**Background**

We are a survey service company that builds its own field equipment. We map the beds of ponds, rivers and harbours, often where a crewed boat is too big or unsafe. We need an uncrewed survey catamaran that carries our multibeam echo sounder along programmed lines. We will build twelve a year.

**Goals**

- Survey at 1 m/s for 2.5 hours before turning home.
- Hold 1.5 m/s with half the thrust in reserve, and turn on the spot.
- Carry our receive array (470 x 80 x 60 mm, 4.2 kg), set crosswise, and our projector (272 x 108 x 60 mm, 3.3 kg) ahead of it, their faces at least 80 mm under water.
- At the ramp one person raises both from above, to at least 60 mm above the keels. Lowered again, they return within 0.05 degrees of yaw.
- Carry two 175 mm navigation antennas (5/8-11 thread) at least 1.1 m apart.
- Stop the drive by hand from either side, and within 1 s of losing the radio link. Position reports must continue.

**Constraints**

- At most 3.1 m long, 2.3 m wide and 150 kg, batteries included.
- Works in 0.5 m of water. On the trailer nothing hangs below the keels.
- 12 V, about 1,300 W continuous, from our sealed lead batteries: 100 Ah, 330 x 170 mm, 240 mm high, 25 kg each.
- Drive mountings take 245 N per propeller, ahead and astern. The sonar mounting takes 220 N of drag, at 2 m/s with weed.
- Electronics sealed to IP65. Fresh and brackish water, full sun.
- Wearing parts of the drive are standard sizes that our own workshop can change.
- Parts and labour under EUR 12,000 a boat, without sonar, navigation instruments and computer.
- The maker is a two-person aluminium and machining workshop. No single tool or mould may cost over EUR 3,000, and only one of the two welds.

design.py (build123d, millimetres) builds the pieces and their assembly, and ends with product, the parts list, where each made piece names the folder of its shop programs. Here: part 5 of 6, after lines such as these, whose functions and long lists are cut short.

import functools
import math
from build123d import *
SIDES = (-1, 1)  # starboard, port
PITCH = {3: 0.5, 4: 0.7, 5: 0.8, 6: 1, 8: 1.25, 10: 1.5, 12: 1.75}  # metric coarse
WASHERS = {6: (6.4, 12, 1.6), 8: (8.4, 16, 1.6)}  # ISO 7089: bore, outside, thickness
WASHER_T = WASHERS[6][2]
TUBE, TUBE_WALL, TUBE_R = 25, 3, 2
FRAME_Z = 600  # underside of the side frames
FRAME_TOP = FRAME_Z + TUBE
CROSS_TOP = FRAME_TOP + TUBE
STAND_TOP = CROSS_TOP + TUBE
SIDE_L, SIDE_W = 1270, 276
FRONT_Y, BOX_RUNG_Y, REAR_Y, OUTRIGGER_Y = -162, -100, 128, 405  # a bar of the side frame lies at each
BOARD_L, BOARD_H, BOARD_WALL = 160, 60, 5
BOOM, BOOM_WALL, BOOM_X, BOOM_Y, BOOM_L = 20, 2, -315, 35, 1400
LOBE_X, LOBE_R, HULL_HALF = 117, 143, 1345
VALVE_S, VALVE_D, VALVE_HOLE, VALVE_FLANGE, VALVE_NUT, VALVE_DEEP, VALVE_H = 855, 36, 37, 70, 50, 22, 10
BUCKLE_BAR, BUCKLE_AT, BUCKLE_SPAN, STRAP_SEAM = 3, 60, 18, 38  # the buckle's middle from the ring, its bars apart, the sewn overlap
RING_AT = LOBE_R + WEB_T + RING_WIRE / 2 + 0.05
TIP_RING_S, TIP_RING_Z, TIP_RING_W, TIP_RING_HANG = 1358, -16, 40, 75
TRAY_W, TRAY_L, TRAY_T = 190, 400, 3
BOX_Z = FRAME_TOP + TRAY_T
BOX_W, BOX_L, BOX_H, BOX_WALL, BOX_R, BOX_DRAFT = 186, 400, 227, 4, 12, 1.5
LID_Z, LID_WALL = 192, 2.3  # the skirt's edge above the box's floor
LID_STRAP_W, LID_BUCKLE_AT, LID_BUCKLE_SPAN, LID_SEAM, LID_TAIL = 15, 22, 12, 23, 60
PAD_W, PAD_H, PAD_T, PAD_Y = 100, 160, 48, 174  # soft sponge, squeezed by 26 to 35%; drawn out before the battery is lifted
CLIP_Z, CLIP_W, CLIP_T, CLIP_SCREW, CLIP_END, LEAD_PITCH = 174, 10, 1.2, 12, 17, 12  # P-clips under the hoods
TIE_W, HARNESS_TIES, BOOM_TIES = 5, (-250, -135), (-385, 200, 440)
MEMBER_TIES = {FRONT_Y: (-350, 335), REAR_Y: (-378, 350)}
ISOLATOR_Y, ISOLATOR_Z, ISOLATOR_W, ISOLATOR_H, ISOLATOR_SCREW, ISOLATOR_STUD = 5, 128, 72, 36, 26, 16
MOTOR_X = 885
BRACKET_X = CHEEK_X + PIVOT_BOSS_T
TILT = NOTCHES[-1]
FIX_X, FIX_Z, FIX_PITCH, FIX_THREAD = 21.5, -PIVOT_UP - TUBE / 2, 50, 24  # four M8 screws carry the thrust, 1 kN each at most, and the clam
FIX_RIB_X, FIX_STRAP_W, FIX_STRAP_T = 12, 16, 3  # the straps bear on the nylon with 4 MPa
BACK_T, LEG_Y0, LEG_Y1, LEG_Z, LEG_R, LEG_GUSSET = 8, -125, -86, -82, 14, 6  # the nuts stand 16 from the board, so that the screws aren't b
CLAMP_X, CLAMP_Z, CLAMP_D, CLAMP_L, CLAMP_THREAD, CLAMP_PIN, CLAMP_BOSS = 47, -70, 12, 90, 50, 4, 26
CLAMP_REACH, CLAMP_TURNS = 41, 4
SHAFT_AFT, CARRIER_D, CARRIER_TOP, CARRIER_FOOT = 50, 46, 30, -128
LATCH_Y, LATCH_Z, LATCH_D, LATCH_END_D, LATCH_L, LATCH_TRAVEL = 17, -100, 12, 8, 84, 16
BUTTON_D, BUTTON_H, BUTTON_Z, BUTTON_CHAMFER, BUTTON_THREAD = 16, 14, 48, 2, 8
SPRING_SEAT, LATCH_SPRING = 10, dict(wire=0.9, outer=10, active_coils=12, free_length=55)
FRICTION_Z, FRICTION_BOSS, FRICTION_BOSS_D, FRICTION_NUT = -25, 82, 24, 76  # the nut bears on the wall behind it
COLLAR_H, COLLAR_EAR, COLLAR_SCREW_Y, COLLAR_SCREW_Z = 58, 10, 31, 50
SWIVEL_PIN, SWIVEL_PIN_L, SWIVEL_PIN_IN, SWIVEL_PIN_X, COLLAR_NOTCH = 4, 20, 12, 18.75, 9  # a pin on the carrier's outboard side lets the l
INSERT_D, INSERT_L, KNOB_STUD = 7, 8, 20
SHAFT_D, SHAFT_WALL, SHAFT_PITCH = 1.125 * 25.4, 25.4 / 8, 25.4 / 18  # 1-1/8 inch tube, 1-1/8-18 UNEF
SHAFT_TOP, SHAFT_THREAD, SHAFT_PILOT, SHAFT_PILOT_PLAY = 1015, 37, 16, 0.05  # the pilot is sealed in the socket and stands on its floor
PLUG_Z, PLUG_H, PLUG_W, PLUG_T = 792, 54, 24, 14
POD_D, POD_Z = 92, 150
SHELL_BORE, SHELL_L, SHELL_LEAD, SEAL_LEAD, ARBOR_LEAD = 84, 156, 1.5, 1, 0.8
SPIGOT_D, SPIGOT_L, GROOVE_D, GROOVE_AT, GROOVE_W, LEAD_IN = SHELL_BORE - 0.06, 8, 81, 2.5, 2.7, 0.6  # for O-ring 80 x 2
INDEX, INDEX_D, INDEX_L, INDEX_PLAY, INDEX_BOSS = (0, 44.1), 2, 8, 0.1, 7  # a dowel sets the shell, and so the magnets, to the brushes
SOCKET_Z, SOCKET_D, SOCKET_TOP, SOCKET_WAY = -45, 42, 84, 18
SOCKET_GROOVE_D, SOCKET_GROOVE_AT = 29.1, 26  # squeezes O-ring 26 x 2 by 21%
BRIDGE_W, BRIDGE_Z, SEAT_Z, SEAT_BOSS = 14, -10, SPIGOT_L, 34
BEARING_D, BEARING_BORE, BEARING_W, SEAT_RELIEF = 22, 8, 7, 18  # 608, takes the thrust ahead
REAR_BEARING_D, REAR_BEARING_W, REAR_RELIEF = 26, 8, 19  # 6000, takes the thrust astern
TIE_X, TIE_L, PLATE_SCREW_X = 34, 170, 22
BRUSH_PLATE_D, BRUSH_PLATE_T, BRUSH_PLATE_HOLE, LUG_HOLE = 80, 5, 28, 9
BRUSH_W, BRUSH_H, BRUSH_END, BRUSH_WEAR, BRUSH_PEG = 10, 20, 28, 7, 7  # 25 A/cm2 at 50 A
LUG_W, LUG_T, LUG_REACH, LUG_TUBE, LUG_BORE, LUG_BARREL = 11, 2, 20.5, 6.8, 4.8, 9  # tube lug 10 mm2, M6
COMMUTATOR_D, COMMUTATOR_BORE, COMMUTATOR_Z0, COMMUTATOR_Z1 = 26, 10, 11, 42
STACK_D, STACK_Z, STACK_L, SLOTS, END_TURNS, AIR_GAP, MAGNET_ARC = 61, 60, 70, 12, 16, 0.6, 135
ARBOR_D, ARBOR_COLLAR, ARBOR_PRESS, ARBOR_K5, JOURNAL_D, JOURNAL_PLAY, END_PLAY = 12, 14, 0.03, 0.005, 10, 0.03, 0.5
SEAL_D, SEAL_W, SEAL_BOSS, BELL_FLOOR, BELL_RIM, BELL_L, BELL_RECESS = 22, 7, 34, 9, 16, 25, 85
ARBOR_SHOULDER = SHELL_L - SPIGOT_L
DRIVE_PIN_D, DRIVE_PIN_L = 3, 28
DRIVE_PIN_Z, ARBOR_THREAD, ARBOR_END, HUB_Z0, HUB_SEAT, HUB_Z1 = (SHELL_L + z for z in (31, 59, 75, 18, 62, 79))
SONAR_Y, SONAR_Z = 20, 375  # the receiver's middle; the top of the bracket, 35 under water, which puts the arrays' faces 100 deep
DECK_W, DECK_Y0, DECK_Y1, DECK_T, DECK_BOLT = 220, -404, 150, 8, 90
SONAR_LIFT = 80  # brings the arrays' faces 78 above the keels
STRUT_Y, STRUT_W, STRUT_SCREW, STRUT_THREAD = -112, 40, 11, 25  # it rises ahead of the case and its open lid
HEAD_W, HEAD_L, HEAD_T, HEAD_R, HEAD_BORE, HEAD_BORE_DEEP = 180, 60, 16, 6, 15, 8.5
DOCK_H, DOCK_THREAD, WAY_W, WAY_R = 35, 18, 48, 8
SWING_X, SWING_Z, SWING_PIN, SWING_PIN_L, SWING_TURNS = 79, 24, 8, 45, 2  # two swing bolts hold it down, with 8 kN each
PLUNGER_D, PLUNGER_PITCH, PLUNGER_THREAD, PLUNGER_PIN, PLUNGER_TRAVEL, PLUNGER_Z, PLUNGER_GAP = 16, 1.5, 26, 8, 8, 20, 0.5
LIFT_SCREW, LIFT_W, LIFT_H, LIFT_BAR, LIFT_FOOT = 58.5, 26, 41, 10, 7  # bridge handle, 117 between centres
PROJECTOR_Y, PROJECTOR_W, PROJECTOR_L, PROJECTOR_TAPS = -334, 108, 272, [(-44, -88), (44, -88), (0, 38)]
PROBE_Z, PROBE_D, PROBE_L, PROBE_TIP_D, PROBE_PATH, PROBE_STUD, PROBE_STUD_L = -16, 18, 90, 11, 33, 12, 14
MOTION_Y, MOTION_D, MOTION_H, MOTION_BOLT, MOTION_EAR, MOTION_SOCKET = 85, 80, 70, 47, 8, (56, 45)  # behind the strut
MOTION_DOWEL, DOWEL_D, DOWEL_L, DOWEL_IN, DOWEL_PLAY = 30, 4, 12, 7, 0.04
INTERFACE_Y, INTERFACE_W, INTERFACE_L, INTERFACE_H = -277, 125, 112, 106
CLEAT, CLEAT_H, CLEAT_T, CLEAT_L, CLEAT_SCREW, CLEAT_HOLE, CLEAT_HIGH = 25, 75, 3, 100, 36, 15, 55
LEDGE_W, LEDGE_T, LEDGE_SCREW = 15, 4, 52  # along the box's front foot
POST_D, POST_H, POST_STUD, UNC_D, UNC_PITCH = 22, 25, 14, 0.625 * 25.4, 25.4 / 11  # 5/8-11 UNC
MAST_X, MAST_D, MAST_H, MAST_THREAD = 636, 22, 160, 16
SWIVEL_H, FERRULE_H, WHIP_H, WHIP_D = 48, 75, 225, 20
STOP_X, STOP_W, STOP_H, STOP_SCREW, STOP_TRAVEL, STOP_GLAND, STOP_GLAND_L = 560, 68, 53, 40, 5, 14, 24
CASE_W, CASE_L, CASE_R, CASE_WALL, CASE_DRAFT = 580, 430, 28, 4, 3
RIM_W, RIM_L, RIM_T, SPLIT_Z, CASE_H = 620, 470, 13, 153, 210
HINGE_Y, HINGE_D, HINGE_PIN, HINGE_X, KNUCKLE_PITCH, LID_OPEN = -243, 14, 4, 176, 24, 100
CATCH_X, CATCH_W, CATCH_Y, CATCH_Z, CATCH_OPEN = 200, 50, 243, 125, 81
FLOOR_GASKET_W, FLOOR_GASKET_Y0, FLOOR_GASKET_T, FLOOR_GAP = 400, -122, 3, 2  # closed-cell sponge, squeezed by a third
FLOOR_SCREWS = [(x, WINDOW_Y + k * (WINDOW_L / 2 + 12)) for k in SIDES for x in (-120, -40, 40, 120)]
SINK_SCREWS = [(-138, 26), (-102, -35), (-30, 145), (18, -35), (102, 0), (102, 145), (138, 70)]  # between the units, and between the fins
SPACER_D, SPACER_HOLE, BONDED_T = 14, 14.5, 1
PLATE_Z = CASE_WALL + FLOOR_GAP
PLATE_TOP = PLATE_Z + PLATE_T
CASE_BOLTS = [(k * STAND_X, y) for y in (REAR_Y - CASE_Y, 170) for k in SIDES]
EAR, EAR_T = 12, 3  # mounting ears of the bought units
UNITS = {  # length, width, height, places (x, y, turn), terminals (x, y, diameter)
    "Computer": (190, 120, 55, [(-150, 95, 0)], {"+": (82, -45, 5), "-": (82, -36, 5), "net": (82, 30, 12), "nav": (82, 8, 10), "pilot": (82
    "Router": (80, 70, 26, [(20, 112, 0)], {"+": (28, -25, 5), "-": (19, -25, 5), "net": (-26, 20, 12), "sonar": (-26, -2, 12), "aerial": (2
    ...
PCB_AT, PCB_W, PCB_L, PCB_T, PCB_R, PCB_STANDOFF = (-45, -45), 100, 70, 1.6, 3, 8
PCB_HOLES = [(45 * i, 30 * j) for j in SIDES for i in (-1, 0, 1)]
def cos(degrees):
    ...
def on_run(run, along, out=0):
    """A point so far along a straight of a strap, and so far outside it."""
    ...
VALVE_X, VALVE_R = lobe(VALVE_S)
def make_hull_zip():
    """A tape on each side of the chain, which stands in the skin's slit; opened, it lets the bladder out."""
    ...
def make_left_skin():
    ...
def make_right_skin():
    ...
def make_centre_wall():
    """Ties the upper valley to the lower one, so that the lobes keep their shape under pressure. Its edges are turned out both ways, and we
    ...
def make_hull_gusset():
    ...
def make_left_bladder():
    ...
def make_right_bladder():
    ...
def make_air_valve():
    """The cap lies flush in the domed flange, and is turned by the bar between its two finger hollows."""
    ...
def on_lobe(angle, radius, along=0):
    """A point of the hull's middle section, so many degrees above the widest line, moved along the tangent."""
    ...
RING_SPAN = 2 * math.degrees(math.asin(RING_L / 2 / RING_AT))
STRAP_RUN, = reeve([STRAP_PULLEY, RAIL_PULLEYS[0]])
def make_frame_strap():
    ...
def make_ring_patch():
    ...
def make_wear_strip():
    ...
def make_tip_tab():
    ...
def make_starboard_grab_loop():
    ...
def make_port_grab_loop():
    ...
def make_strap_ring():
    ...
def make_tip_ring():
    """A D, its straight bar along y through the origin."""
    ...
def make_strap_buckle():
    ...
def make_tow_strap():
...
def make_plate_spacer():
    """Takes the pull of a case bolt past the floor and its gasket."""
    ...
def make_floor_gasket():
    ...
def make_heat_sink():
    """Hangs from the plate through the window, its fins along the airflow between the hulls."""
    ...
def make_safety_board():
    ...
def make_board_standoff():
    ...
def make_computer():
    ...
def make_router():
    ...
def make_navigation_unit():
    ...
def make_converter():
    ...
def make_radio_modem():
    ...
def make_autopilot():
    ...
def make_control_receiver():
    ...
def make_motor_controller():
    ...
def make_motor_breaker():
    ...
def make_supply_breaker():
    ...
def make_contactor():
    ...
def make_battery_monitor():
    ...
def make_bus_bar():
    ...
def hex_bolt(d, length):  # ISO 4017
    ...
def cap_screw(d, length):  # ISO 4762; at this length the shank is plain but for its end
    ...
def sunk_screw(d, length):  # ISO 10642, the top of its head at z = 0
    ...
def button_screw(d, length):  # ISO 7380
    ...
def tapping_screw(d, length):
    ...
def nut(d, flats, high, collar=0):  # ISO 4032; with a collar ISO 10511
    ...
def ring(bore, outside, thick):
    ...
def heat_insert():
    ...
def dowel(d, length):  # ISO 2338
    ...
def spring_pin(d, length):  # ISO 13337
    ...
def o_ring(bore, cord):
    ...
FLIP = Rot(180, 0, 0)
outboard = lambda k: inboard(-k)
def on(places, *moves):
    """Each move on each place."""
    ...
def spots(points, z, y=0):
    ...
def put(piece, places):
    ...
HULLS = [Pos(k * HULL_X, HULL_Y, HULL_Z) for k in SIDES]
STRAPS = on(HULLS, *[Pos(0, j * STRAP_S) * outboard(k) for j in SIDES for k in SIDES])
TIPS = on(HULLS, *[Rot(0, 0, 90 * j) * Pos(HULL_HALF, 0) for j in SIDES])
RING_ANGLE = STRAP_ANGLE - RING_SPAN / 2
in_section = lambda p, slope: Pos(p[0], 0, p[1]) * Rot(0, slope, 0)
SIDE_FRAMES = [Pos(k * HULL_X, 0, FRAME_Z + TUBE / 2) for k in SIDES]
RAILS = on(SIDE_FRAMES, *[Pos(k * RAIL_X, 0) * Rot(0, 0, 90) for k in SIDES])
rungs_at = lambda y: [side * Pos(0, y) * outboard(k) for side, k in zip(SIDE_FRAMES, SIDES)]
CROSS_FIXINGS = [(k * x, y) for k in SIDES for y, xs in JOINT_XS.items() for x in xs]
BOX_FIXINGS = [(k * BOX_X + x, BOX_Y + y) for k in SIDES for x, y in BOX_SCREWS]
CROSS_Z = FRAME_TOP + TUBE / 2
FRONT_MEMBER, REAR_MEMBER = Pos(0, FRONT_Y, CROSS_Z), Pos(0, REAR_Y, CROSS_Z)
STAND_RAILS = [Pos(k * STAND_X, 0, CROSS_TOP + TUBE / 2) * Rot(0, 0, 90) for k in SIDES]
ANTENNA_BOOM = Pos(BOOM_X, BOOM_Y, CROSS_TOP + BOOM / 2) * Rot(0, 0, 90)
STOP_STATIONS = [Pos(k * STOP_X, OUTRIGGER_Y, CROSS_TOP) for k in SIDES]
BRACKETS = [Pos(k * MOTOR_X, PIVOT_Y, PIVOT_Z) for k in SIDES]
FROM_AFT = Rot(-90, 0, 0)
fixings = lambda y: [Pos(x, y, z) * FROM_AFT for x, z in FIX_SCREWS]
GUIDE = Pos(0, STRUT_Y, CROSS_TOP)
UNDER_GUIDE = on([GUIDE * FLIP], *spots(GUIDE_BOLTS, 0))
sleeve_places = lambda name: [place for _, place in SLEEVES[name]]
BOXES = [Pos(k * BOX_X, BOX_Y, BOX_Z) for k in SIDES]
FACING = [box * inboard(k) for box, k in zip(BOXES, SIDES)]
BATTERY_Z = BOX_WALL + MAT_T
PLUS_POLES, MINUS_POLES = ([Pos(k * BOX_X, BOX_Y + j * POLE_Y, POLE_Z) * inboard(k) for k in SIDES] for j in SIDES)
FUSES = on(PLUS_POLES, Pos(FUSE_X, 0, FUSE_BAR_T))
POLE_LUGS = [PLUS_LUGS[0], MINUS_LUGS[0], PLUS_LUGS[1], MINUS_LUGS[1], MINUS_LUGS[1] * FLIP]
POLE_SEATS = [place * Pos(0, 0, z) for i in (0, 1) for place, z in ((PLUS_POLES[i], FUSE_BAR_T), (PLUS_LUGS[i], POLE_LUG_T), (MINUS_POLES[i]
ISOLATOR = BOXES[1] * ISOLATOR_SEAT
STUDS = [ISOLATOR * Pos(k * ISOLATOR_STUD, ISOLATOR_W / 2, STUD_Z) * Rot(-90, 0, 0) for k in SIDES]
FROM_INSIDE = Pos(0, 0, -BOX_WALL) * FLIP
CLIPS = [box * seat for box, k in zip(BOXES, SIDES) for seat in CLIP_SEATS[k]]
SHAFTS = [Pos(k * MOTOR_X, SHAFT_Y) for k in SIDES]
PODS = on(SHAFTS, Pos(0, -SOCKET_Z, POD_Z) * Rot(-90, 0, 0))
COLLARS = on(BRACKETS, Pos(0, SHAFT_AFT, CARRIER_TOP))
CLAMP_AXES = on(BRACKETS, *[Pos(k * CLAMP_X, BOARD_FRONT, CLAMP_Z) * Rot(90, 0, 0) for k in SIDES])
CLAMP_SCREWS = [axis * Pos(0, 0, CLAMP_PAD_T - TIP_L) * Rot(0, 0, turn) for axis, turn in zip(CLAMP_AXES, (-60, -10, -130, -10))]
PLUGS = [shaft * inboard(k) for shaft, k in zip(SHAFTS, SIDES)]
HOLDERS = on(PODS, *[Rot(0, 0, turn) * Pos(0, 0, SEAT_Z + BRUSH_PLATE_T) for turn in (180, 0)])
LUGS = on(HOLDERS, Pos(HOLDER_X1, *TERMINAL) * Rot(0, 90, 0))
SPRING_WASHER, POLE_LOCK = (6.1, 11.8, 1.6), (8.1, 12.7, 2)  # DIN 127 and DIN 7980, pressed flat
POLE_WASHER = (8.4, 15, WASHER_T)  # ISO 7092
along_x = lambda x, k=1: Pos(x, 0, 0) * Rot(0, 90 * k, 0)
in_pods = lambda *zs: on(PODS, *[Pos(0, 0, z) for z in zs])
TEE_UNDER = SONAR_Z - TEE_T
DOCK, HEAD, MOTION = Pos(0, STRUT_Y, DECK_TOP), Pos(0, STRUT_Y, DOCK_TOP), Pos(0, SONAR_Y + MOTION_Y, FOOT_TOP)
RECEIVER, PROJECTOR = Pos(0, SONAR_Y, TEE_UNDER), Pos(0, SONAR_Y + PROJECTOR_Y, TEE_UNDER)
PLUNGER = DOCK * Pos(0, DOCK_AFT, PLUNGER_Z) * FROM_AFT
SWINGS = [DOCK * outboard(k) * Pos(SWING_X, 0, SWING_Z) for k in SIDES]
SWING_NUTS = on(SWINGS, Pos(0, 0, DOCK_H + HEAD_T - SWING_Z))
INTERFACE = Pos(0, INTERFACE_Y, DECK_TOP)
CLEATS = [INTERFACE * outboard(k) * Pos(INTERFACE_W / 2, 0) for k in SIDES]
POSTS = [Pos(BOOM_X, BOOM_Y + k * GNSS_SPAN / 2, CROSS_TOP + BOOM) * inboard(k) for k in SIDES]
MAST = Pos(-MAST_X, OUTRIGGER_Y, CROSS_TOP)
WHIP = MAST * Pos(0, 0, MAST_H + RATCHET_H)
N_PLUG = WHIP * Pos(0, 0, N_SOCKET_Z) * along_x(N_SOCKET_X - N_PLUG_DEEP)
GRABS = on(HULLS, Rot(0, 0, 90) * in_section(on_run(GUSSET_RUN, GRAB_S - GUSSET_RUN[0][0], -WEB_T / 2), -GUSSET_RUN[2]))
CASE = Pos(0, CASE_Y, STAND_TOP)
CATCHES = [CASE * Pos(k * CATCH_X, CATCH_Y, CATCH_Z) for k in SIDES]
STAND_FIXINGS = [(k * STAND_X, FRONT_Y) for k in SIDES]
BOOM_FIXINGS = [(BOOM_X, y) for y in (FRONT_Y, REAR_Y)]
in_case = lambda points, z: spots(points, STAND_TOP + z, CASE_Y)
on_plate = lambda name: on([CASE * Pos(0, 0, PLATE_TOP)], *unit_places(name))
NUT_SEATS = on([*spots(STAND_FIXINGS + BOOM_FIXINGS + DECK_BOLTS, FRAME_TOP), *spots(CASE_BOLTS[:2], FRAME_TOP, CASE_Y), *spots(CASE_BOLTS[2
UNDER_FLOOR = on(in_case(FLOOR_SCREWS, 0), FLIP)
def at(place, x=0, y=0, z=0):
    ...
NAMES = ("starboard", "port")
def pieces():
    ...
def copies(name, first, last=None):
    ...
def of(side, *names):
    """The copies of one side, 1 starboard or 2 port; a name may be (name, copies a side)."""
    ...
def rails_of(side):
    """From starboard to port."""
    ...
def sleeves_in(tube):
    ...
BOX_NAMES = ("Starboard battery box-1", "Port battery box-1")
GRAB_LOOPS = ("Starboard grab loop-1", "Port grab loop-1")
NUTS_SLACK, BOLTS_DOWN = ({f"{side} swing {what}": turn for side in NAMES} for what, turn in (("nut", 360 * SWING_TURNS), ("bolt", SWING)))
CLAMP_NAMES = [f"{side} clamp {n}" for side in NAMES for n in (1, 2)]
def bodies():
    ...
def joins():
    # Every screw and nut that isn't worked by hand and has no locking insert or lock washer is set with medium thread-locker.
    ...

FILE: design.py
def joints():
    shut = {f"{side} case latch": -CATCH_OPEN for side in NAMES}
    tree = [
        {"name": "lid", "type": "hinge", "on": "frame", "moves": "lid", "at": at(CASE, 0, HINGE_Y, SPLIT_Z), "axis": [1, 0, 0], "range": [0, LID_OPEN], "after": shut, "holds_by": "hand"},
        {"name": "isolator", "type": "hinge", "on": "frame", "moves": "isolator knob", "at": at(ISOLATOR), "axis": tuple(ISOLATOR.z_axis.direction), "range": [0, 90], "holds_by": ["Isolator knob-1", "Isolator-1"]},
        *({"name": name, "type": "screw", "pitch": PITCH[CLAMP_D], "on": "frame", "moves": name, "at": at(axis), "axis": AHEAD, "range": [0, 360 * CLAMP_TURNS],
           "holds_by": [f"Clamp pad-{n + 1}", f"Clamp board-{n // 2 + 1}"]} for n, (name, axis) in enumerate(zip(CLAMP_NAMES, CLAMP_AXES))),
        # For ramp, shoal and trailer the swing bolts are let down and the sonar is drawn up from above, 12 kg by its handle, until the plunger drops into the strut's lower hole.
        {"name": "sonar plunger", "type": "slide", "on": "frame", "moves": "sonar plunger", "at": at(PLUNGER), "axis": AFT, "range": [0, PLUNGER_TRAVEL], "holds_by": ["Plunger pin-1", "Plunger body-1"]},
        {"name": "sonar lift", "type": "slide", "on": "frame", "moves": "sonar", "at": at(GUIDE), "axis": UP, "range": [0, SONAR_LIFT],
         "after": {**NUTS_SLACK, **BOLTS_DOWN, "sonar plunger": PLUNGER_TRAVEL}, "holds_by": ["Plunger pin-1", "Sonar strut-1"]},
    ]
    for i, side in enumerate(NAMES, 1):
        bracket = BRACKETS[i - 1]
        tree += [
            {"name": f"{side} tilt", "type": "hinge", "on": "frame", "moves": f"{side} carrier", "at": at(bracket), "axis": [1, 0, 0], "range": [0, TILT],
             "after": {f"{side} tilt latch": LATCH_TRAVEL}, "holds_by": of(i, "Latch bar", "Motor bracket")},
            {"name": f"{side} tilt latch", "type": "slide", "on": f"{side} carrier", "moves": f"{side} tilt latch", "at": at(bracket, 0, LATCH_Y), "axis": [0, 0, -1], "range": [0, LATCH_TRAVEL]},
            # Over 200 of lift the propeller is beside the hull and partly out of the water: that is for stowing, with the motor off and the blades upright.
            {"name": f"{side} shaft", "type": "turn-slide", "on": f"{side} carrier", "moves": f"{side} shaft", "at": at(bracket, 0, SHAFT_AFT), "axis": [0, 0, 1],
             "range": {"slide": [0, SHAFT_LIFT], "turn": sorted([0, SIDES[i - 1] * SWIVEL])}, "holds_by": of(i, "Friction screw", "Upright shaft")},
            {"name": f"{side} propeller", "type": "hinge", "on": f"{side} shaft", "moves": f"{side} armature", "at": at(PODS[i - 1], 0, 0, STACK_Z), "axis": [0, 1, 0]},
            {"name": f"{side} swing bolt", "type": "hinge", "on": "frame", "moves": f"{side} swing bolt", "at": at(SWINGS[i - 1]), "axis": [0, SIDES[i - 1], 0], "range": [0, SWING],
             "after": {f"{side} swing nut": 360 * SWING_TURNS}, "holds_by": [f"Swing nut-{i}", "Strut head-1"]},
            {"name": f"{side} swing nut", "type": "screw", "pitch": PITCH[8], "on": f"{side} swing bolt", "moves": f"{side} swing nut", "at": at(SWING_NUTS[i - 1]), "axis": UP,
             "range": [0, 360 * SWING_TURNS], "holds_by": [f"Swing nut-{i}", "Strut head-1"]},
            {"name": f"{side} case latch", "type": "hinge", "on": "frame", "moves": f"{side} case latch", "at": at(CATCHES[i - 1]), "axis": [1, 0, 0], "range": [-CATCH_OPEN, 0],
             "holds_by": [f"Case latch-{i}", "Case lid-1"]},
            {"name": f"{side} stop", "type": "slide", "on": "frame", "moves": f"{side} stop button", "at": at(STOP_STATIONS[i - 1], z=STOP_H), "axis": DOWN, "range": [0, STOP_TRAVEL],
             "holds_by": of(i, "Stop button head", "Stop button body")},
        ]
    return tree


UP, DOWN, AFT, AHEAD, PORT, STARBOARD = (0, 0, 1), (0, 0, -1), (0, 1, 0), (0, -1, 0), (1, 0, 0), (-1, 0, 0)


def step(names, way=None, travel=0):
    names = [names] if isinstance(names, str) else names
    return {"put": names, "from": list(way), "travel": travel} if way else {"put": names}


def threaded(names):
    return {"put": names, "in_place": "threaded"}


def along(name, strap):
    return {"put": [name], "along": strap}


def group(name, *steps):
    return {"group": name, "steps": list(steps)}


def normal(place, k=1):
    return tuple(place.z_axis.direction * k)


def nutted(first, last):
    return [step(copies("Nut washer", first, last), DOWN, 20), step(copies("Locking nut", first, last), DOWN, 20)]


def tube_steps(tube):
    """A tube gets its sleeves on the bench, and is laid on from above."""
    return [group(tube.lower(), step(tube), *[step(name, normal(place), 30) for name, place in sleeves_in(tube)]), step(f"@{tube.lower()}", UP, 40)]


def side_frame_steps(i):
    rails, plugs = rails_of(i), of(i, ("Tube plug", 4))
    return [step(rails[0]), step(of(i, ("End bar", 3), "Front rung", "Rung", "Rear rung"), PORT, 40), step(rails[1], PORT, 40), step(of(i, ("Frame bush", 4)), UP, 40),
            step(of(i, "Outrigger"), UP, 40), step(of(i, "Clamp board"), DOWN, 40), step(of(i, ("Board bush", 4)), AFT, 50), *([step("Antenna mast-1", UP, 30)] if i == 1 else []),
            step(of(i, ("Rivet nut", 4)), UP, 30), step(plugs[::2], AHEAD, 30), step(plugs[1::2], AFT, 30)]


def hull_steps(i):
    return [step([*of(i, "Left skin", "Right skin", "Centre wall", "Hull gusset", ("Hull zip", 2), ("Tip tab", 2), "Left bladder", "Right bladder"), GRAB_LOOPS[i - 1]]), step(of(i, ("Air valve", 2)), UP, 40),
            step(of(i, ("Wear strip", 2)), UP, 60), step(of(i, ("Ring patch", 4)), UP, 160), threaded(of(i, ("Strap ring", 4), ("Tip ring", 2)))]


def holder_steps(n):
    """The braid is soldered in, and a wire through the keeper holes holds the brush back."""
    return [step(of(n, "Brush holder")), step(of(n, "Brush spring"), AHEAD, 25), step(of(n, "Carbon brush"), tuple(-HOLDERS[n - 1].y_axis.direction), 25)]


def pod_steps(i):
    rings, seals, pair = of(i, ("Housing ring", 2)), of(i, ("Shaft seal", 2)), (2 * i - 1, 2 * i)
    return [
        step(of(i, "Nose bell")), step(of(i, "Index pin"), AFT, 20), step(rings[0], AFT, 20), step(of(i, "Socket ring"), UP, 40), step(of(i, "Upright shaft"), UP, 50),
        group(f"brush gear {i}", step(of(i, "Brush plate")), *[s for n in pair for s in (group(f"holder {n}", *holder_steps(n)), step(f"@holder {n}", AFT, 30))],
              step(of(i, ("Holder screw", 4)), AHEAD, 30)),
        step(f"@brush gear {i}", AFT, 40), step(of(i, ("Brush plate screw", 2)), AFT, 50),
        step(of(i, ("Lead lug", 2)), AFT, 40),  # crimped on the leads, which come down the shaft and out through the plate
        *[step(of(n, name), normal(LUGS[n - 1]), 20) for n in pair for name in ("Terminal washer", "Terminal screw")],
        # the armature is wound on its own shaft; its commutator is then skimmed between the centres, and it is balanced
        group(f"armature {i}", step(of(i, "Armature shaft")), step(of(i, "Armature stack"), AHEAD, 140), step(of(i, "Commutator"), AHEAD, 50),
              {"put": of(i, "Armature winding"), "in_place": "wound"}, step(of(i, "Bearing inner ring", "Bearing outer ring"), AHEAD, 20),
              step(of(i, "Rear bearing inner ring", "Rear bearing outer ring"), AFT, 100)),
        step(f"@armature {i}", AFT, 60),  # the brushes stand clear of the mouth, and their keeper wires are drawn sideways once it is in
        group(f"field {i}", step(of(i, "Magnet shell")), step(of(i, ("Field magnet", 2)), AFT, 130)), step(f"@field {i}", AFT, 250),
        group(f"rear bell {i}", step(of(i, "Rear bell")), step(seals[0], AFT, 30), step(seals[1], AFT, 30), step(rings[1], AHEAD, 20)),
        step(f"@rear bell {i}", AFT, 110), step(of(i, ("Sealing washer", 2)), AFT, 20), step(of(i, ("Through bolt", 2)), AFT, 200),
        step(of(i, "Drive pin"), PORT, 40), step(of(i, "Propeller"), AFT, 80), step(of(i, "Propeller washer"), AFT, 30), step(of(i, "Propeller nut"), AFT, 30),
    ]


def bracket_steps(i):
    screws = CLAMP_SCREWS[2 * i - 2:2 * i]
    return [
        step(of(i, "Motor bracket")), step(of(i, ("Clamp nut", 2)), AFT, 20), step(of(i, ("Clamp screw", 2)), AHEAD, 70), {"put": of(i, ("Clamp pad", 2)), "path": [[0, 10, 0], [0, 0, -60]]},
        step(of(i, ("Clamp handle", 2)), AHEAD, 30), *[step(pin, tuple(p.y_axis.direction), 24) for pin, p in zip(of(i, ("Handle pin", 2)), screws)],
        *[step(name, AFT, 30) for name, _ in sleeves_in(f"Motor bracket-{i}")],
    ]


def carrier_steps(i):
    washers = of(i, ("Pivot washer", 2))
    return [
        group(f"carrier {i}", step(of(i, "Shaft carrier")), step(of(i, "Swivel pin"), UP, 30), step(of(i, "Friction nut"), PORT, 30)), step(f"@carrier {i}", AFT, 150),
        step(washers[1], PORT, 20), step(of(i, "Pivot bolt"), PORT, 130), step(washers[0], STARBOARD, 30), step(of(i, "Pivot nut"), STARBOARD, 30),
        {"put": of(i, "Latch bar"), "path": [[0, 0, -LATCH_TRAVEL], [SIDES[i - 1] * 110, 0, 0]]}, step(of(i, "Latch rod"), UP, 160), step(of(i, "Latch spring"), UP, 60), step(of(i, "Latch button"), UP, 30),
    ]


def motor_steps(i):
    return [
        group(f"bracket {i}", *bracket_steps(i)), step(f"@bracket {i}", UP, 120), step(of(i, ("Bracket strap", 2)), AFT, 30), step(of(i, ("Bracket screw", 4)), AFT, 60), *carrier_steps(i),
        group(f"pod {i}", *pod_steps(i)), step(f"@pod {i}", DOWN, 500), step(of(i, "Friction screw"), AFT, 30),
        group(f"collar {i}", step(of(i, "Depth collar")), step(of(i, "Collar insert"), PORT, 20)), step(f"@collar {i}", UP, 330), step(of(i, "Collar screw"), STARBOARD, 30),
        step(of(i, "Shaft bung"), UP, 30), step(of(i, "Motor plug"), (PORT, STARBOARD)[i - 1], 30), threaded(of(i, "Plug tie")),
    ]


def battery_steps(i):
    seats, screws = on(BOXES[i - 1:i], *HANDLE_SEATS), of(i, ("Handle screw", 4))
    box = [step(BOX_NAMES[i - 1])]
    for n, (handle, seat) in enumerate(zip(of(i, ("Box handle", 2)), seats)):
        box += [step(handle, normal(seat), 30), step(screws[2 * n:2 * n + 2], normal(seat, -1), 30)]
    first, last = ((1, 2), (3, 5))[i - 1]
    for name, way in (("Clip screw", -1), ("Cable clip", 1), ("Clip nut", 1)):
        box += [step(copies(name, first, last), normal(CLIPS[first - 1], way), 20)]
    if i == 2:
        box += [step(["Isolator-1", "Isolator knob-1"], normal(ISOLATOR), 40), step(copies("Isolator screw", 1, 4), normal(ISOLATOR, -1), 30),
                step(copies("Stud boot", 1, 2), normal(STUDS[0]), 20)]
    lugs = copies("Pole lug", *((1, 2), (3, 5))[i - 1])
    return [step(of(i, "Battery tray"), UP, 40), group(f"box {i}", *box), step(f"@box {i}", UP, 120), step(of(i, ("Box washer", 4)), UP, 240), step(of(i, ("Box screw", 4)), UP, 260),
            step(of(i, "Battery mat"), UP, 240), step(of(i, "Battery"), UP, 240), step(of(i, ("Battery pad", 2)), UP, 240), step(of(i, "Fuse holder"), UP, 30), step(of(i, "Terminal fuse"), UP, 30),
            *[step(lug, UP, 30) for lug in lugs], *[step(of(i, (name, 3)), UP, 30) for name in ("Pole washer", "Pole lock washer", "Pole nut")], step(of(i, "Battery lid"), UP, 70),
            threaded(of(i, "Lid strap", "Buckle strap")), along(f"Lid buckle-{i}", f"Lid strap-{i}")]


def sonar_steps():
    return [
        group("sonar plate", step("Sonar plate-1"), group("dock", step("Strut dock-1"), step(copies("Locating pin", 1, 2), UP, 20),
                                                          step(copies("Swing bolt", 1, 2), UP, 30), step(copies("Swing pin", 1, 2), AHEAD, 60)), step("@dock", UP, 30),
              group("guide", step("Strut guide-1"), *[step(name, DOWN, 30) for name, _ in sleeves_in("Strut guide-1")]), step("@guide", DOWN, 30),
              step(copies("Guide washer", 1, 4), DOWN, 20), step(copies("Guide bolt", 1, 4), DOWN, 60)),
        step("@sonar plate", UP, GUIDE_L + 10), step(copies("Sonar plate bolt", 1, 4), UP, 60), *nutted(5, 8),
        group("sonar", step("Strut foot-1"), step(copies("Sensor dowel", 1, 2), UP, 20), step("Sonar strut-1", UP, 30), step(copies("Foot screw", 1, 4), DOWN, 40), step("Sonar bracket-1", DOWN, 30),
              step(copies("Stem bolt with thread lock", 1, 4), DOWN, 40),
              step("Sonar receiver-1", DOWN, 40), step(["Sonar projector-1", "Sound speed probe-1"], DOWN, 40), step(copies("Foot bolt", 1, 4) + copies("Sensor bolt", 1, 7), UP, 30),
              step("Motion sensor-1", UP, 30), step(copies("Sensor bolt", 8, 9), UP, 20)),
        step("@sonar", DOWN, DOCK_H + DECK_T + GUIDE_L + 10), step(["Plunger body-1", "Plunger pin-1"], AFT, 45),
        # the head is laid on its pins before it is screwed to the strut; the patch test then finds the sonar's angles once
        step("Strut head-1", UP, 30), step(copies("Swing nut", 1, 2), UP, 30), step(copies("Strut screw", 1, 4), UP, 40), step("Lifting handle-1", UP, 30), step(copies("Lifting screw", 1, 2), UP, 60),
        group("interface", step("Interface box-1"), step("Box cleat-1", STARBOARD, 20), step("Box cleat-2", PORT, 20), step(copies("Cleat screw", 7, 8), STARBOARD, 20), step(copies("Cleat screw", 9, 10), PORT, 20)),
        step("Box ledge-1", UP, 20), step("@interface", UP, 40), step(copies("Cleat screw", 1, 6), UP, 30), step("Interface plug-1", AHEAD, 30),
    ]


def case_steps():
    fittings = [(f"Cable entry-{n}", f"Entry nut-{n}", seat) for n, seat in enumerate(ENTRY_SEATS, 1)] + [(f"Power gland-{n}", f"Gland nut-{n}", seat) for n, seat in enumerate(GLAND_SEATS, 1)]
    fittings += [("Case vent-1", "Vent nut-1", BREATHER_SEAT)]
    units = [c for name in UNITS for c in copies(name, 1, len(UNITS[name][3]))]
    sink, floor = len(SINK_SCREWS), len(FLOOR_SCREWS)
    return [
        group("case", step("Case base-1"), *[s for body, ring, seat in fittings for s in (step(body, normal(seat), 30), step(ring, normal(seat, -1), 20))], step("Floor gasket-1", UP, 160),
              group("equipment", step("Equipment plate-1"), step("Heat sink-1", DOWN, 30), step(copies("Screw seal", 1, sink), UP, 20), step(copies("Sink screw", 1, sink), UP, 30),
                    step(units, UP, 70), step(copies("Unit screw", 1, len(UNIT_SCREWS)), UP, 80),
                    step(copies("Board standoff", 1, len(PCB_HOLES)), UP, 30), step("Safety board-1", UP, 30), step(copies("Board screw", 1, len(PCB_HOLES)), UP, 30)),
              step("@equipment", UP, 220), step(copies("Screw seal", sink + 1, sink + floor), DOWN, 20), step(copies("Floor screw", 1, floor), DOWN, 30),
              step(copies("Plate spacer", 1, 4), DOWN, 20)),
        step("@case", UP, 70), step(copies("Case bolt seal", 1, 4), UP, 160), step(copies("Long case bolt", 1, 2) + copies("Case bolt", 1, 2), UP, 220), *nutted(9, 12),
        group("lid", step(["Case lid-1", "Case gasket-1"]), step("Stub antenna-1", normal(STUB_SEAT), 30), step("Stub antenna nut-1", normal(STUB_SEAT, -1), 20)),
        step("@lid", UP, 60), step("Hinge pin-1", STARBOARD, 100), step("Hinge pin-2", PORT, 100),
        step(copies("Case latch", 1, 2), AFT, 30), step("Latch pin-1", STARBOARD, 70), step("Latch pin-2", PORT, 70),
    ]


def order():
    return [
        *side_frame_steps(1), *tube_steps("Front cross member-1"), *tube_steps("Rear cross member-1"), group("port frame", *side_frame_steps(2)), step("@port frame", DOWN, 40),
        step(copies("Frame washer", 1, len(CROSS_FIXINGS)), UP, 20), step(copies("Frame bolt", 1, len(CROSS_FIXINGS)), UP, 60),
        *tube_steps("Stand rail-1"), *tube_steps("Stand rail-2"), step(copies("Stand bolt", 1, 2), UP, 80), *nutted(1, 2),
        *tube_steps("Antenna boom-1"), step(copies("Boom bolt", 1, 2), UP, 70), *nutted(3, 4), step(copies("Antenna post", 1, 2), UP, 30), step(copies("Post bolt", 1, 2), DOWN, 40),
        *[step(of(i, "Stop button body", "Stop button head"), UP, 30) for i in (1, 2)], step(copies("Station screw", 1, 4), UP, 70),
        *sonar_steps(), *case_steps(),
        *[s for i in (1, 2) for s in (group(f"hull {i}", *hull_steps(i)), step(f"@hull {i}", DOWN, 60), threaded(of(i, ("Frame strap", 4))), *[along(f"Strap buckle-{n}", f"Frame strap-{n}") for n in range(4 * i - 3, 4 * i + 1)])],
        *motor_steps(1), *motor_steps(2), *battery_steps(1), *battery_steps(2),
        step(copies("GNSS antenna", 1, 2), UP, 30), step("Antenna ratchet-1", UP, 30), step([f"Antenna {n}-1" for n in ("mount", "ferrule", "rod", "cap")], UP, 30), step("Aerial plug-1", PORT, 20),
        threaded(copies("Harness tie", 1, len(HARNESS_TIES)) + copies("Boom tie", 1, len(BOOM_TIES)) + copies("Member tie", 1, 4)), {"put": ["Tow strap-1"], "in_place": "tied"},
    ]


if __name__ == "__main__":
    m6_washer, m8_washer, m8_nut, m5_seal = ring(*WASHERS[6]), ring(*WASHERS[8]), nut(8, 13, 6.8, 2.4), ring(5.2, 10, BONDED_T)
    assembly = Compound(children=[
        *put(make_rail(), RAILS[::3]),  # Rail
        *put(make_inner_rail(), RAILS[1:3]),  # Inner rail
        *put(make_end_bar(), on(SIDE_FRAMES, *[Pos(0, k * (SIDE_L - TUBE) / 2) for k in SIDES], Pos(0, OUTRIGGER_Y))),  # End bar
        *put(make_front_rung(), rungs_at(FRONT_Y)),  # Front rung
        *put(make_rung(), rungs_at(BOX_RUNG_Y)),  # Rung
        *put(make_rear_rung(), rungs_at(REAR_Y)),  # Rear rung
        *put(make_frame_bush(), spots(CROSS_FIXINGS, FRAME_Z)),  # Frame bush
        *put(make_tube_plug(), on(RAILS, *[along_x(k * SIDE_L / 2, k) for k in SIDES])),  # Tube plug
        *put(make_rivet_nut(), spots(BOX_FIXINGS, FRAME_TOP)),  # Rivet nut
        FRONT_MEMBER * make_front_cross_member(),  # Front cross member-1
        REAR_MEMBER * make_rear_cross_member(),  # Rear cross member-1
        *put(make_outrigger(), [Pos(0, OUTRIGGER_Y, CROSS_Z) * outboard(k) for k in SIDES]),  # Outrigger
        *put(make_clamp_board(), [Pos(k * MOTOR_X, OUTRIGGER_Y, FRAME_TOP - BOARD_H / 2) for k in SIDES]),  # Clamp board
        *put(make_board_bush(), on(BRACKETS, *fixings(BOARD_FRONT))),  # Board bush
        *put(make_frame_sleeve(), sleeve_places("Frame sleeve")),  # Frame sleeve
        *put(make_joint_sleeve(), sleeve_places("Joint sleeve")),  # Joint sleeve
        *put(hex_bolt(8, 45), spots(CROSS_FIXINGS, CROSS_TOP + WASHER_T)),  # Frame bolt
        *put(m8_washer, spots(CROSS_FIXINGS, CROSS_TOP)),  # Frame washer
        *put(make_stop_body(), STOP_STATIONS),  # Stop button body
        *put(make_stop_head(), on(STOP_STATIONS, Pos(0, 0, STOP_H))),  # Stop button head
        *put(button_screw(4, 8), on(STOP_STATIONS, *[Pos(k * STOP_SCREW, 0, EAR_T) for k in SIDES])),  # Station screw
        *put(make_stand_rail(), STAND_RAILS),  # Stand rail
        *put(hex_bolt(6, 60), spots(STAND_FIXINGS, STAND_TOP)),  # Stand bolt
        *put(m6_washer, NUT_SEATS),  # Nut washer
        *put(nut(6, 10, 5.2, 1.8), on(NUT_SEATS, Pos(0, 0, WASHER_T))),  # Locking nut

        *put(make_left_skin(), HULLS),  # Left skin
        *put(make_right_skin(), HULLS),  # Right skin
        *put(make_centre_wall(), HULLS),  # Centre wall
        *put(make_hull_zip(), on(HULLS, *map(outboard, SIDES))),  # Hull zip
        *put(make_hull_gusset(), on(HULLS, Rot(0, 0, 90))),  # Hull gusset
        GRABS[0] * make_starboard_grab_loop(),  # Starboard grab loop-1
        GRABS[1] * make_port_grab_loop(),  # Port grab loop-1
        *put(make_left_bladder(), HULLS),  # Left bladder
        *put(make_right_bladder(), HULLS),  # Right bladder
        *put(make_air_valve(), on(HULLS, *[Pos(k * VALVE_X, VALVE_S) for k in SIDES])),  # Air valve
        *put(make_wear_strip(), on(HULLS, *map(outboard, SIDES))),  # Wear strip
        *put(make_ring_patch(), STRAPS),  # Ring patch
        *put(make_strap_ring(), on(STRAPS, in_section(on_lobe(RING_ANGLE, RING_AT * cos(RING_SPAN / 2)), 90 - RING_ANGLE))),  # Strap ring
        *put(make_frame_strap(), STRAPS),  # Frame strap
        *put(make_strap_buckle(), on(STRAPS, in_section(on_run(STRAP_RUN, BUCKLE_AT), 180 - STRAP_RUN[2]))),  # Strap buckle
        *put(make_tip_tab(), TIPS),  # Tip tab
        *put(make_tip_ring(), on(TIPS, in_section((TIP_RING_S - HULL_HALF, TIP_RING_Z), TIP_RING_HANG))),  # Tip ring
        HULLS[0] * make_tow_strap(),  # Tow strap-1

        *put(make_battery_tray(), on(BOXES, Pos(0, 0, -TRAY_T))),  # Battery tray
        BOXES[0] * make_starboard_battery_box(),  # Starboard battery box-1
        BOXES[1] * make_port_battery_box(),  # Port battery box-1
        *put(m6_washer, spots(BOX_FIXINGS, BOX_Z + BOX_WALL)),  # Box washer
        *put(button_screw(6, 25), spots(BOX_FIXINGS, BOX_Z + BOX_WALL + WASHER_T)),  # Box screw
        *put(make_box_handle(), on(BOXES, *HANDLE_SEATS)),  # Box handle
        *put(tapping_screw(4.2, 16), on(on(BOXES, *HANDLE_HOLES), FROM_INSIDE)),  # Handle screw
        *put(make_cable_clip(), CLIPS),  # Cable clip
        *put(button_screw(4, 12), on(CLIPS, Pos(CLIP_SCREW, 0) * FROM_INSIDE)),  # Clip screw
        *put(nut(4, 7, 3.2, 1.8), on(CLIPS, Pos(CLIP_SCREW, 0, 2 * CLIP_T + 0.01))),  # Clip nut
        *put(make_battery_mat(), on(BOXES, Pos(0, 0, BOX_WALL))),  # Battery mat
        *put(make_battery_pad(), on(BOXES, *[Pos(0, k * PAD_Y, BATTERY_Z) for k in SIDES])),  # Battery pad
        *put(make_battery(), on(BOXES, Pos(0, 0, BATTERY_Z))),  # Battery
        *put(make_fuse_holder(), PLUS_POLES),  # Fuse holder
        *put(make_terminal_fuse(), FUSES),  # Terminal fuse
        *put(make_pole_lug(), POLE_LUGS),  # Pole lug
        *put(ring(*POLE_WASHER), POLE_SEATS),  # Pole washer
        *put(ring(*POLE_LOCK), on(POLE_SEATS, Pos(0, 0, WASHER_T))),  # Pole lock washer
        *put(nut(8, 13, 6.8), on(POLE_SEATS, Pos(0, 0, WASHER_T + POLE_LOCK[2]))),  # Pole nut
        *put(make_battery_lid(), on(FACING, Pos(0, 0, LID_Z))),  # Battery lid
        *put(make_lid_strap(), on(BOXES, Rot(0, 0, 90))),  # Lid strap
        *put(make_buckle_strap(), on(BOXES, Rot(0, 0, -90))),  # Buckle strap
        *put(make_lid_buckle(), on(BOXES, Rot(0, 0, -90) * in_section(on_run(LID_RUN, LID_BUCKLE_AT), 180 - LID_RUN[2]))),  # Lid buckle
        ISOLATOR * make_isolator(),  # Isolator-1
        ISOLATOR * Pos(0, 0, ISOLATOR_H) * make_isolator_knob(),  # Isolator knob-1
        *put(button_screw(4, 12), on(on(BOXES[1:], *ISOLATOR_HOLES), FROM_INSIDE)),  # Isolator screw
        *put(make_stud_boot(), STUDS),  # Stud boot

        *put(make_motor_bracket(), BRACKETS),  # Motor bracket
        *put(nut(CLAMP_D, NUT_FLATS, NUT_H), on(CLAMP_AXES, Pos(0, 0, BOARD_FRONT - LEG_Y1))),  # Clamp nut
        *put(make_clamp_screw(), CLAMP_SCREWS),  # Clamp screw
        *put(make_clamp_pad(), CLAMP_AXES),  # Clamp pad
        *put(make_clamp_handle(), on(CLAMP_SCREWS, Pos(0, 0, CLAMP_PIN_Z))),  # Clamp handle
        *put(spring_pin(CLAMP_PIN, 20), on(CLAMP_SCREWS, Pos(0, 10, CLAMP_PIN_Z) * Rot(90, 0, 0))),  # Handle pin
        *put(make_bracket_strap(), on(BRACKETS, *[Pos(k * FIX_X, FIX_Y, FIX_Z - FIX_PITCH / 2) * FROM_AFT for k in SIDES])),  # Bracket strap
        *put(button_screw(8, 45), on(BRACKETS, *fixings(FIX_Y + FIX_STRAP_T))),  # Bracket screw
        *put(make_shaft_carrier(), BRACKETS),  # Shaft carrier
        *put(dowel(SWIVEL_PIN, SWIVEL_PIN_L), [bracket * Pos(k * SWIVEL_PIN_X, SHAFT_AFT, CARRIER_TOP - SWIVEL_PIN_IN) for bracket, k in zip(BRACKETS, SIDES)]),  # Swivel pin
        *put(cap_screw(8, 110), on(BRACKETS, along_x(BRACKET_X + WASHER_T))),  # Pivot bolt
        *put(m8_washer, on(BRACKETS, *[along_x(k * BRACKET_X, k) for k in SIDES])),  # Pivot washer
        *put(m8_nut, on(BRACKETS, along_x(-BRACKET_X - WASHER_T, -1))),  # Pivot nut
        *put(make_latch_bar(), on(BRACKETS, Pos(0, LATCH_Y, LATCH_Z) * along_x(0))),  # Latch bar
        *put(make_latch_rod(), on(BRACKETS, Pos(0, LATCH_Y, LATCH_Z - LATCH_D / 2 + 1))),  # Latch rod

        *put(make_latch_spring(), on(BRACKETS, Pos(0, LATCH_Y, SPRING_SEAT))),  # Latch spring
        *put(make_latch_button(), on(BRACKETS, Pos(0, LATCH_Y, BUTTON_Z))),  # Latch button
        *put(nut(6, 10, 5.2), on(BRACKETS, Pos(0, FRICTION_NUT, FRICTION_Z) * Rot(90, 0, 0))),  # Friction nut
        *put(make_star_knob(), on(BRACKETS, Pos(0, SHAFT_AFT + SHAFT_D / 2 + KNOB_STUD, FRICTION_Z) * Rot(-90, 0, 0))),  # Friction screw
        *put(make_depth_collar(), COLLARS),  # Depth collar
        *put(heat_insert(), on(COLLARS, Pos(0, COLLAR_SCREW_Y, COLLAR_SCREW_Z) * along_x(COLLAR_EAR))),  # Collar insert
        *put(make_star_knob(), on(COLLARS, Pos(0, COLLAR_SCREW_Y, COLLAR_SCREW_Z) * along_x(-COLLAR_EAR, -1))),  # Collar screw
        *put(make_upright_shaft(), on(SHAFTS, Pos(0, 0, SHAFT_FOOT))),  # Upright shaft
        *put(make_shaft_bung(), on(SHAFTS, Pos(0, 0, SHAFT_TOP))),  # Shaft bung
        *put(make_motor_plug(), on(PLUGS, Pos(PLUG_X, 0, PLUG_Z))),  # Motor plug
        *put(make_plug_tie(), on(PLUGS, Pos(0, 0, PLUG_Z + (PLUG_H - TIE_W) / 2))),  # Plug tie

        *put(make_nose_bell(), PODS),  # Nose bell
        *put(o_ring(26, 2), on(SHAFTS, Pos(0, 0, POD_Z + SOCKET_TOP - SOCKET_GROOVE_AT - GROOVE_W / 2))),  # Socket ring
        *put(dowel(INDEX_D, INDEX_L), on(PODS, Pos(*INDEX, -INDEX_L / 2))),  # Index pin
        *put(make_magnet_shell(), PODS),  # Magnet shell
        *put(make_field_magnet(), on(in_pods(STACK_Z), *[Rot(0, 0, 90 * k - MAGNET_ARC / 2) for k in SIDES])),  # Field magnet
        *put(o_ring(80, 2), in_pods(GROOVE_AT + GROOVE_W / 2, SHELL_L - GROOVE_AT - GROOVE_W / 2)),  # Housing ring
        *put(make_rear_bell(), in_pods(SHELL_L)),  # Rear bell
        *put(ring(15.7, REAR_BEARING_D, REAR_BEARING_W), in_pods(ARBOR_SHOULDER)),  # Rear bearing outer ring
        *put(ring(JOURNAL_D, 15.1, REAR_BEARING_W), in_pods(ARBOR_SHOULDER)),  # Rear bearing inner ring
        *put(make_shaft_seal(), in_pods(SHELL_L + SEAL_Z, SHELL_L + SEAL_Z + SEAL_W)),  # Shaft seal
        *put(m5_seal, on(PODS, *spots(TIE_HOLES, SHELL_L + BELL_FLOOR))),  # Sealing washer
        *put(hex_bolt(5, TIE_L), on(PODS, *spots(TIE_HOLES, SHELL_L + BELL_FLOOR + BONDED_T))),  # Through bolt
        *put(make_brush_plate(), in_pods(SEAT_Z)),  # Brush plate
        *put(button_screw(4, 12), on(PODS, *spots(PLATE_SCREWS, SEAT_Z + BRUSH_PLATE_T))),  # Brush plate screw
        *put(make_brush_holder(), HOLDERS),  # Brush holder
        *put(button_screw(3, 12), on(on(HOLDERS, *spots(HOLDER_SCREWS, -BRUSH_PLATE_T)), FLIP)),  # Holder screw
        *put(make_lead_lug(), LUGS),  # Lead lug
        *put(ring(*SPRING_WASHER), on(LUGS, Pos(0, 0, LUG_T))),  # Terminal washer
        *put(button_screw(6, 12), on(LUGS, Pos(0, 0, LUG_T + SPRING_WASHER[2]))),  # Terminal screw
        *put(make_carbon_brush(), HOLDERS),  # Carbon brush
        *put(make_brush_spring(), on(HOLDERS, Pos(0, BRUSH_END, BRUSH_H / 2) * Rot(-90, 0, 0))),  # Brush spring
        *put(ring(13.1, BEARING_D, BEARING_W), in_pods(SEAT_Z - BEARING_W)),  # Bearing outer ring
        *put(ring(BEARING_BORE, 12.5, BEARING_W), in_pods(SEAT_Z - BEARING_W)),  # Bearing inner ring
        *put(make_armature_shaft(), PODS),  # Armature shaft
        *put(make_armature_stack(), in_pods(STACK_Z)),  # Armature stack
        *put(make_armature_winding(), in_pods(STACK_Z)),  # Armature winding
        *put(make_commutator(), in_pods(COMMUTATOR_Z0)),  # Commutator
        *put(dowel(DRIVE_PIN_D, DRIVE_PIN_L), on(in_pods(DRIVE_PIN_Z), along_x(-DRIVE_PIN_L / 2))),  # Drive pin
        *put(make_propeller(), in_pods(HUB_Z0)),  # Propeller
        *put(m8_washer, in_pods(HUB_SEAT)),  # Propeller washer
        *put(m8_nut, in_pods(HUB_SEAT + WASHER_T)),  # Propeller nut

        Pos(0, 0, CROSS_TOP) * make_sonar_plate(),  # Sonar plate-1
        *put(hex_bolt(6, 45), spots(DECK_BOLTS, DECK_TOP)),  # Sonar plate bolt
        GUIDE * make_strut_guide(),  # Strut guide-1
        *put(m8_washer, on(UNDER_GUIDE, Pos(0, 0, SLEEVE_H))),  # Guide washer
        *put(hex_bolt(8, 45), on(UNDER_GUIDE, Pos(0, 0, SLEEVE_H + WASHER_T))),  # Guide bolt
        DOCK * make_strut_dock(),  # Strut dock-1
        *put(make_locating_pin(), on([HEAD], *spots(LOCATORS, 0))),  # Locating pin
        PLUNGER * make_plunger_body(),  # Plunger body-1
        PLUNGER * make_plunger_pin(),  # Plunger pin-1
        HEAD * make_strut_head(),  # Strut head-1
        *put(make_swing_bolt(), SWINGS),  # Swing bolt
        *put(make_swing_pin(), on([DOCK], *[Pos(k * SWING_X, -HEAD_L / 2, SWING_Z) * FROM_AFT for k in SIDES])),  # Swing pin
        *put(make_swing_nut(), SWING_NUTS),  # Swing nut
        HEAD * Pos(0, 0, HEAD_T) * make_lifting_handle(),  # Lifting handle-1
        *put(cap_screw(6, 20), on([HEAD], *spots(LIFT_SCREWS, HEAD_T + LIFT_FOOT))),  # Lifting screw
        Pos(0, STRUT_Y, FOOT_TOP) * make_sonar_strut(),  # Sonar strut-1
        *put(cap_screw(8, 30), on([HEAD], *spots(STRUT_SCREWS, HEAD_T - HEAD_BORE_DEEP))),  # Strut screw
        *put(sunk_screw(8, 25), on(spots(STRUT_SCREWS, SONAR_Z, SONAR_Y), FLIP)),  # Foot screw
        Pos(0, SONAR_Y, SONAR_Z) * make_strut_foot(),  # Strut foot-1
        Pos(0, SONAR_Y, SONAR_Z) * make_sonar_bracket(),  # Sonar bracket-1
        *put(hex_bolt(6, 25), spots(FLANGE_BOLTS, FOOT_TOP, SONAR_Y)),  # Foot bolt
        *put(hex_bolt(6, 16), on(spots(STEM_BOLTS, TEE_UNDER, SONAR_Y), FLIP)),  # Stem bolt with thread lock
        *put(hex_bolt(6, 16), spots(RECEIVER_BOLTS + PROJECTOR_BOLTS, SONAR_Z, SONAR_Y) + on([MOTION], *spots(MOTION_BOLTS, MOTION_EAR))),  # Sensor bolt
        *put(dowel(DOWEL_D, DOWEL_L), on([MOTION], *spots(MOTION_DOWELS, -DOWEL_IN))),  # Sensor dowel
        RECEIVER * make_sonar_receiver(),  # Sonar receiver-1
        PROJECTOR * make_sonar_projector(),  # Sonar projector-1
        PROJECTOR * Pos(0, -PROJECTOR_L / 2, PROBE_Z) * Rot(90, 0, 0) * make_sound_speed_probe(),  # Sound speed probe-1
        MOTION * make_motion_sensor(),  # Motion sensor-1
        INTERFACE * make_interface_box(),  # Interface box-1
        INTERFACE * Pos(INTERFACE_PLUG[0], -INTERFACE_L / 2, INTERFACE_PLUG[1]) * Rot(90, 0, 0) * make_interface_plug(),  # Interface plug-1
        *put(make_box_cleat(), CLEATS),  # Box cleat
        Pos(0, LEDGE_Y, DECK_TOP) * make_box_ledge(),  # Box ledge-1
        *put(button_screw(6, 10), spots(CLEAT_SCREWS, DECK_TOP + CLEAT_T) + spots(LEDGE_SCREWS, DECK_TOP + LEDGE_T) + on(CLEATS, *[Pos(0, k * CLEAT_SCREW / 2, CLEAT_HIGH) * along_x(CLEAT_T) for k in SIDES])),  # Cleat screw
        ANTENNA_BOOM * make_antenna_boom(),  # Antenna boom-1
        *put(make_boom_sleeve(), sleeve_places("Boom sleeve")),  # Boom sleeve
        *put(hex_bolt(6, 55), spots(BOOM_FIXINGS, CROSS_TOP + BOOM)),  # Boom bolt
        *put(make_boom_tie(), [Pos(BOOM_X, y, CROSS_TOP + BOOM / 2) * Rot(90, 0, 0) for y in BOOM_TIES]),  # Boom tie
        *put(make_harness_tie(), [Pos(x, REAR_Y, CROSS_Z) * Plane.YZ.location * Rot(0, 0, 90) for x in HARNESS_TIES]),  # Harness tie
        *put(make_member_tie(), [Pos(x, y, CROSS_Z) * Plane.YZ.location * Rot(0, 0, 180) for y, xs in MEMBER_TIES.items() for x in xs]),  # Member tie
        *put(make_antenna_post(), POSTS),  # Antenna post
        *put(hex_bolt(6, 30), on(POSTS, Pos(0, 0, -BOOM) * FLIP)),  # Post bolt
        *put(make_gnss_antenna(), on(POSTS, Pos(0, 0, POST_H))),  # GNSS antenna
        MAST * make_antenna_mast(),  # Antenna mast-1
        MAST * Pos(0, 0, MAST_H) * make_antenna_ratchet(),  # Antenna ratchet-1
        WHIP * make_antenna_mount(),  # Antenna mount-1
        N_PLUG * make_aerial_plug(),  # Aerial plug-1
        WHIP * Pos(0, 0, SWIVEL_H) * make_antenna_ferrule(),  # Antenna ferrule-1
        WHIP * Pos(0, 0, SWIVEL_H + FERRULE_H) * make_antenna_rod(),  # Antenna rod-1
        WHIP * Pos(0, 0, SWIVEL_H + FERRULE_H + WHIP_H) * make_antenna_cap(),  # Antenna cap-1

        CASE * make_case_base(),  # Case base-1
        CASE * make_case_lid(),  # Case lid-1
        CASE * Pos(0, 0, SPLIT_Z) * make_case_gasket(),  # Case gasket-1
        *put(dowel(HINGE_PIN, 90), [CASE * Pos(0, HINGE_Y, SPLIT_Z) * along_x(k * HINGE_X - 45) for k in SIDES]),  # Hinge pin
        *put(make_case_latch(), CATCHES),  # Case latch
        *put(dowel(HINGE_PIN, 60), on(CATCHES, along_x(-30))),  # Latch pin
        *put(make_cable_entry(), on([CASE], *ENTRY_SEATS)),  # Cable entry
        *put(make_entry_nut(), on([CASE], *ENTRY_SEATS)),  # Entry nut
        *put(make_power_gland(), on([CASE], *GLAND_SEATS)),  # Power gland
        *put(make_gland_nut(), on([CASE], *GLAND_SEATS)),  # Gland nut
        CASE * BREATHER_SEAT * make_case_vent(),  # Case vent-1
        CASE * BREATHER_SEAT * make_vent_nut(),  # Vent nut-1
        CASE * STUB_SEAT * make_stub_antenna(),  # Stub antenna-1
        CASE * STUB_SEAT * make_stub_nut(),  # Stub antenna nut-1
        *put(make_plate_spacer(), in_case(CASE_BOLTS, 0)),  # Plate spacer
        CASE * Pos(0, 0, CASE_WALL + (FLOOR_GAP - FLOOR_GASKET_T) / 2) * make_floor_gasket(),  # Floor gasket-1
        CASE * Pos(0, 0, PLATE_Z) * make_equipment_plate(),  # Equipment plate-1
        CASE * Pos(0, 0, PLATE_Z) * make_heat_sink(),  # Heat sink-1
        *put(m5_seal, in_case(SINK_SCREWS, PLATE_TOP) + UNDER_FLOOR),  # Screw seal
        *put(button_screw(5, 16), in_case(SINK_SCREWS, PLATE_TOP + BONDED_T)),  # Sink screw
        *put(button_screw(5, 12), on(UNDER_FLOOR, Pos(0, 0, BONDED_T))),  # Floor screw
        *put(ring(6.2, 11, BONDED_T), in_case(CASE_BOLTS, PLATE_TOP)),  # Case bolt seal
        *put(hex_bolt(6, 80), in_case(CASE_BOLTS[:2], PLATE_TOP + BONDED_T)),  # Long case bolt
        *put(hex_bolt(6, 50), in_case(CASE_BOLTS[2:], PLATE_TOP + BONDED_T)),  # Case bolt
        *put(make_computer(), on_plate("Computer")),  # Computer
        *put(make_router(), on_plate("Router")),  # Router
        *put(make_navigation_unit(), on_plate("Navigation unit")),  # Navigation unit
        *put(make_converter(), on_plate("Converter")),  # Converter
        *put(make_radio_modem(), on_plate("Radio modem")),  # Radio modem
        *put(make_autopilot(), on_plate("Autopilot")),  # Autopilot
        *put(make_control_receiver(), on_plate("Control receiver")),  # Control receiver
        *put(make_motor_controller(), on_plate("Motor controller")),  # Motor controller
        *put(make_motor_breaker(), on_plate("Motor breaker")),  # Motor breaker
        *put(make_supply_breaker(), on_plate("Supply breaker")),  # Supply breaker
        *put(make_contactor(), on_plate("Contactor")),  # Contactor
        *put(make_battery_monitor(), on_plate("Battery monitor")),  # Battery monitor
        *put(make_bus_bar(), on_plate("Bus bar")),  # Bus bar
        *put(button_screw(4, 8), in_case(UNIT_SCREWS, PLATE_TOP + EAR_T)),  # Unit screw
        *put(make_board_standoff(), in_case(PCB_SCREWS, PLATE_TOP)),  # Board standoff
        CASE * Pos(*PCB_AT, PLATE_TOP + PCB_STANDOFF) * make_safety_board(),  # Safety board-1
        *put(button_screw(3, 6), in_case(PCB_SCREWS, PLATE_TOP + PCB_STANDOFF + PCB_T)),  # Board screw
    ])

    both = lambda joint, value: {f"{side} {joint}": value for side in NAMES}
    product = {
        "name": "Uncrewed survey catamaran",
        "yearly": 12,
        # It floats on its two hulls, with 495 kg of buoyancy and the waterline at z = 410; ashore it lies on them, its legs tilted up and its sonar drawn up.
        "pieces": pieces(),
        "bodies": bodies(),
        "joins": joins(),
        "joints": joints(),
        "springs": [{"copy": f"Latch spring-{i}", "from": [f"{side} carrier", at(BRACKETS[i - 1], 0, LATCH_Y, SPRING_SEAT)], "to": [f"{side} tilt latch", at(BRACKETS[i - 1], 0, LATCH_Y, BUTTON_Z)]}
                    for i, side in enumerate(NAMES, 1)],
        "stops": [{"joint": "lid", "at": LID_OPEN, "between": ["Case lid-1", "Case base-1"]},
                  {"joint": "sonar lift", "at": 0, "between": ["Strut head-1", "Strut dock-1"]}, {"joint": "sonar lift", "at": SONAR_LIFT, "between": ["Sonar strut-1", "Strut guide-1"]},
                  *[{"joint": f"{side} {joint}", "at": end, "between": of(i, piece, "Shaft carrier")} for i, side in enumerate(NAMES, 1) for joint, end, piece in (
                      ("tilt", 0, "Motor bracket"), ("tilt", TILT, "Motor bracket"), ("tilt latch", LATCH_TRAVEL, "Latch bar"),
                      ("shaft.slide", 0, "Depth collar"), ("shaft.slide", SHAFT_LIFT, "Nose bell"))],
                  *[{"joint": f"{side} shaft.turn", "at": end, "between": of(i, "Depth collar", "Swivel pin")} for i, side in enumerate(NAMES, 1) for end in (0, SIDES[i - 1] * SWIVEL)],
                  *[{"joint": f"{side} swing bolt", "at": SWING, "between": [f"Swing bolt-{i}", "Strut dock-1"]} for i, side in enumerate(NAMES, 1)],
                  *[{"joint": f"{side} tilt latch", "at": 0, "between": of(i, "Latch bar", "Motor bracket")} for i, side in enumerate(NAMES, 1)]],
        # Warm and on 12 V, a pod gives 2.5 N m at 47 A and 1,450 rpm. At its 50 A it pushes with 165 N at standstill and 110 N at 1.5 m/s,
        # where the sonar head and the hulls drag 85 N: 60% is left for steering and wind, and the top speed is 2 m/s.
        "drives": [{"joint": f"{side} propeller", "by": [f"Field magnet-{2 * i}", f"Armature stack-{i}"], "rated": 2.5, "peak": 3, "speed": 9000, "brake": False} for i, side in enumerate(NAMES, 1)],
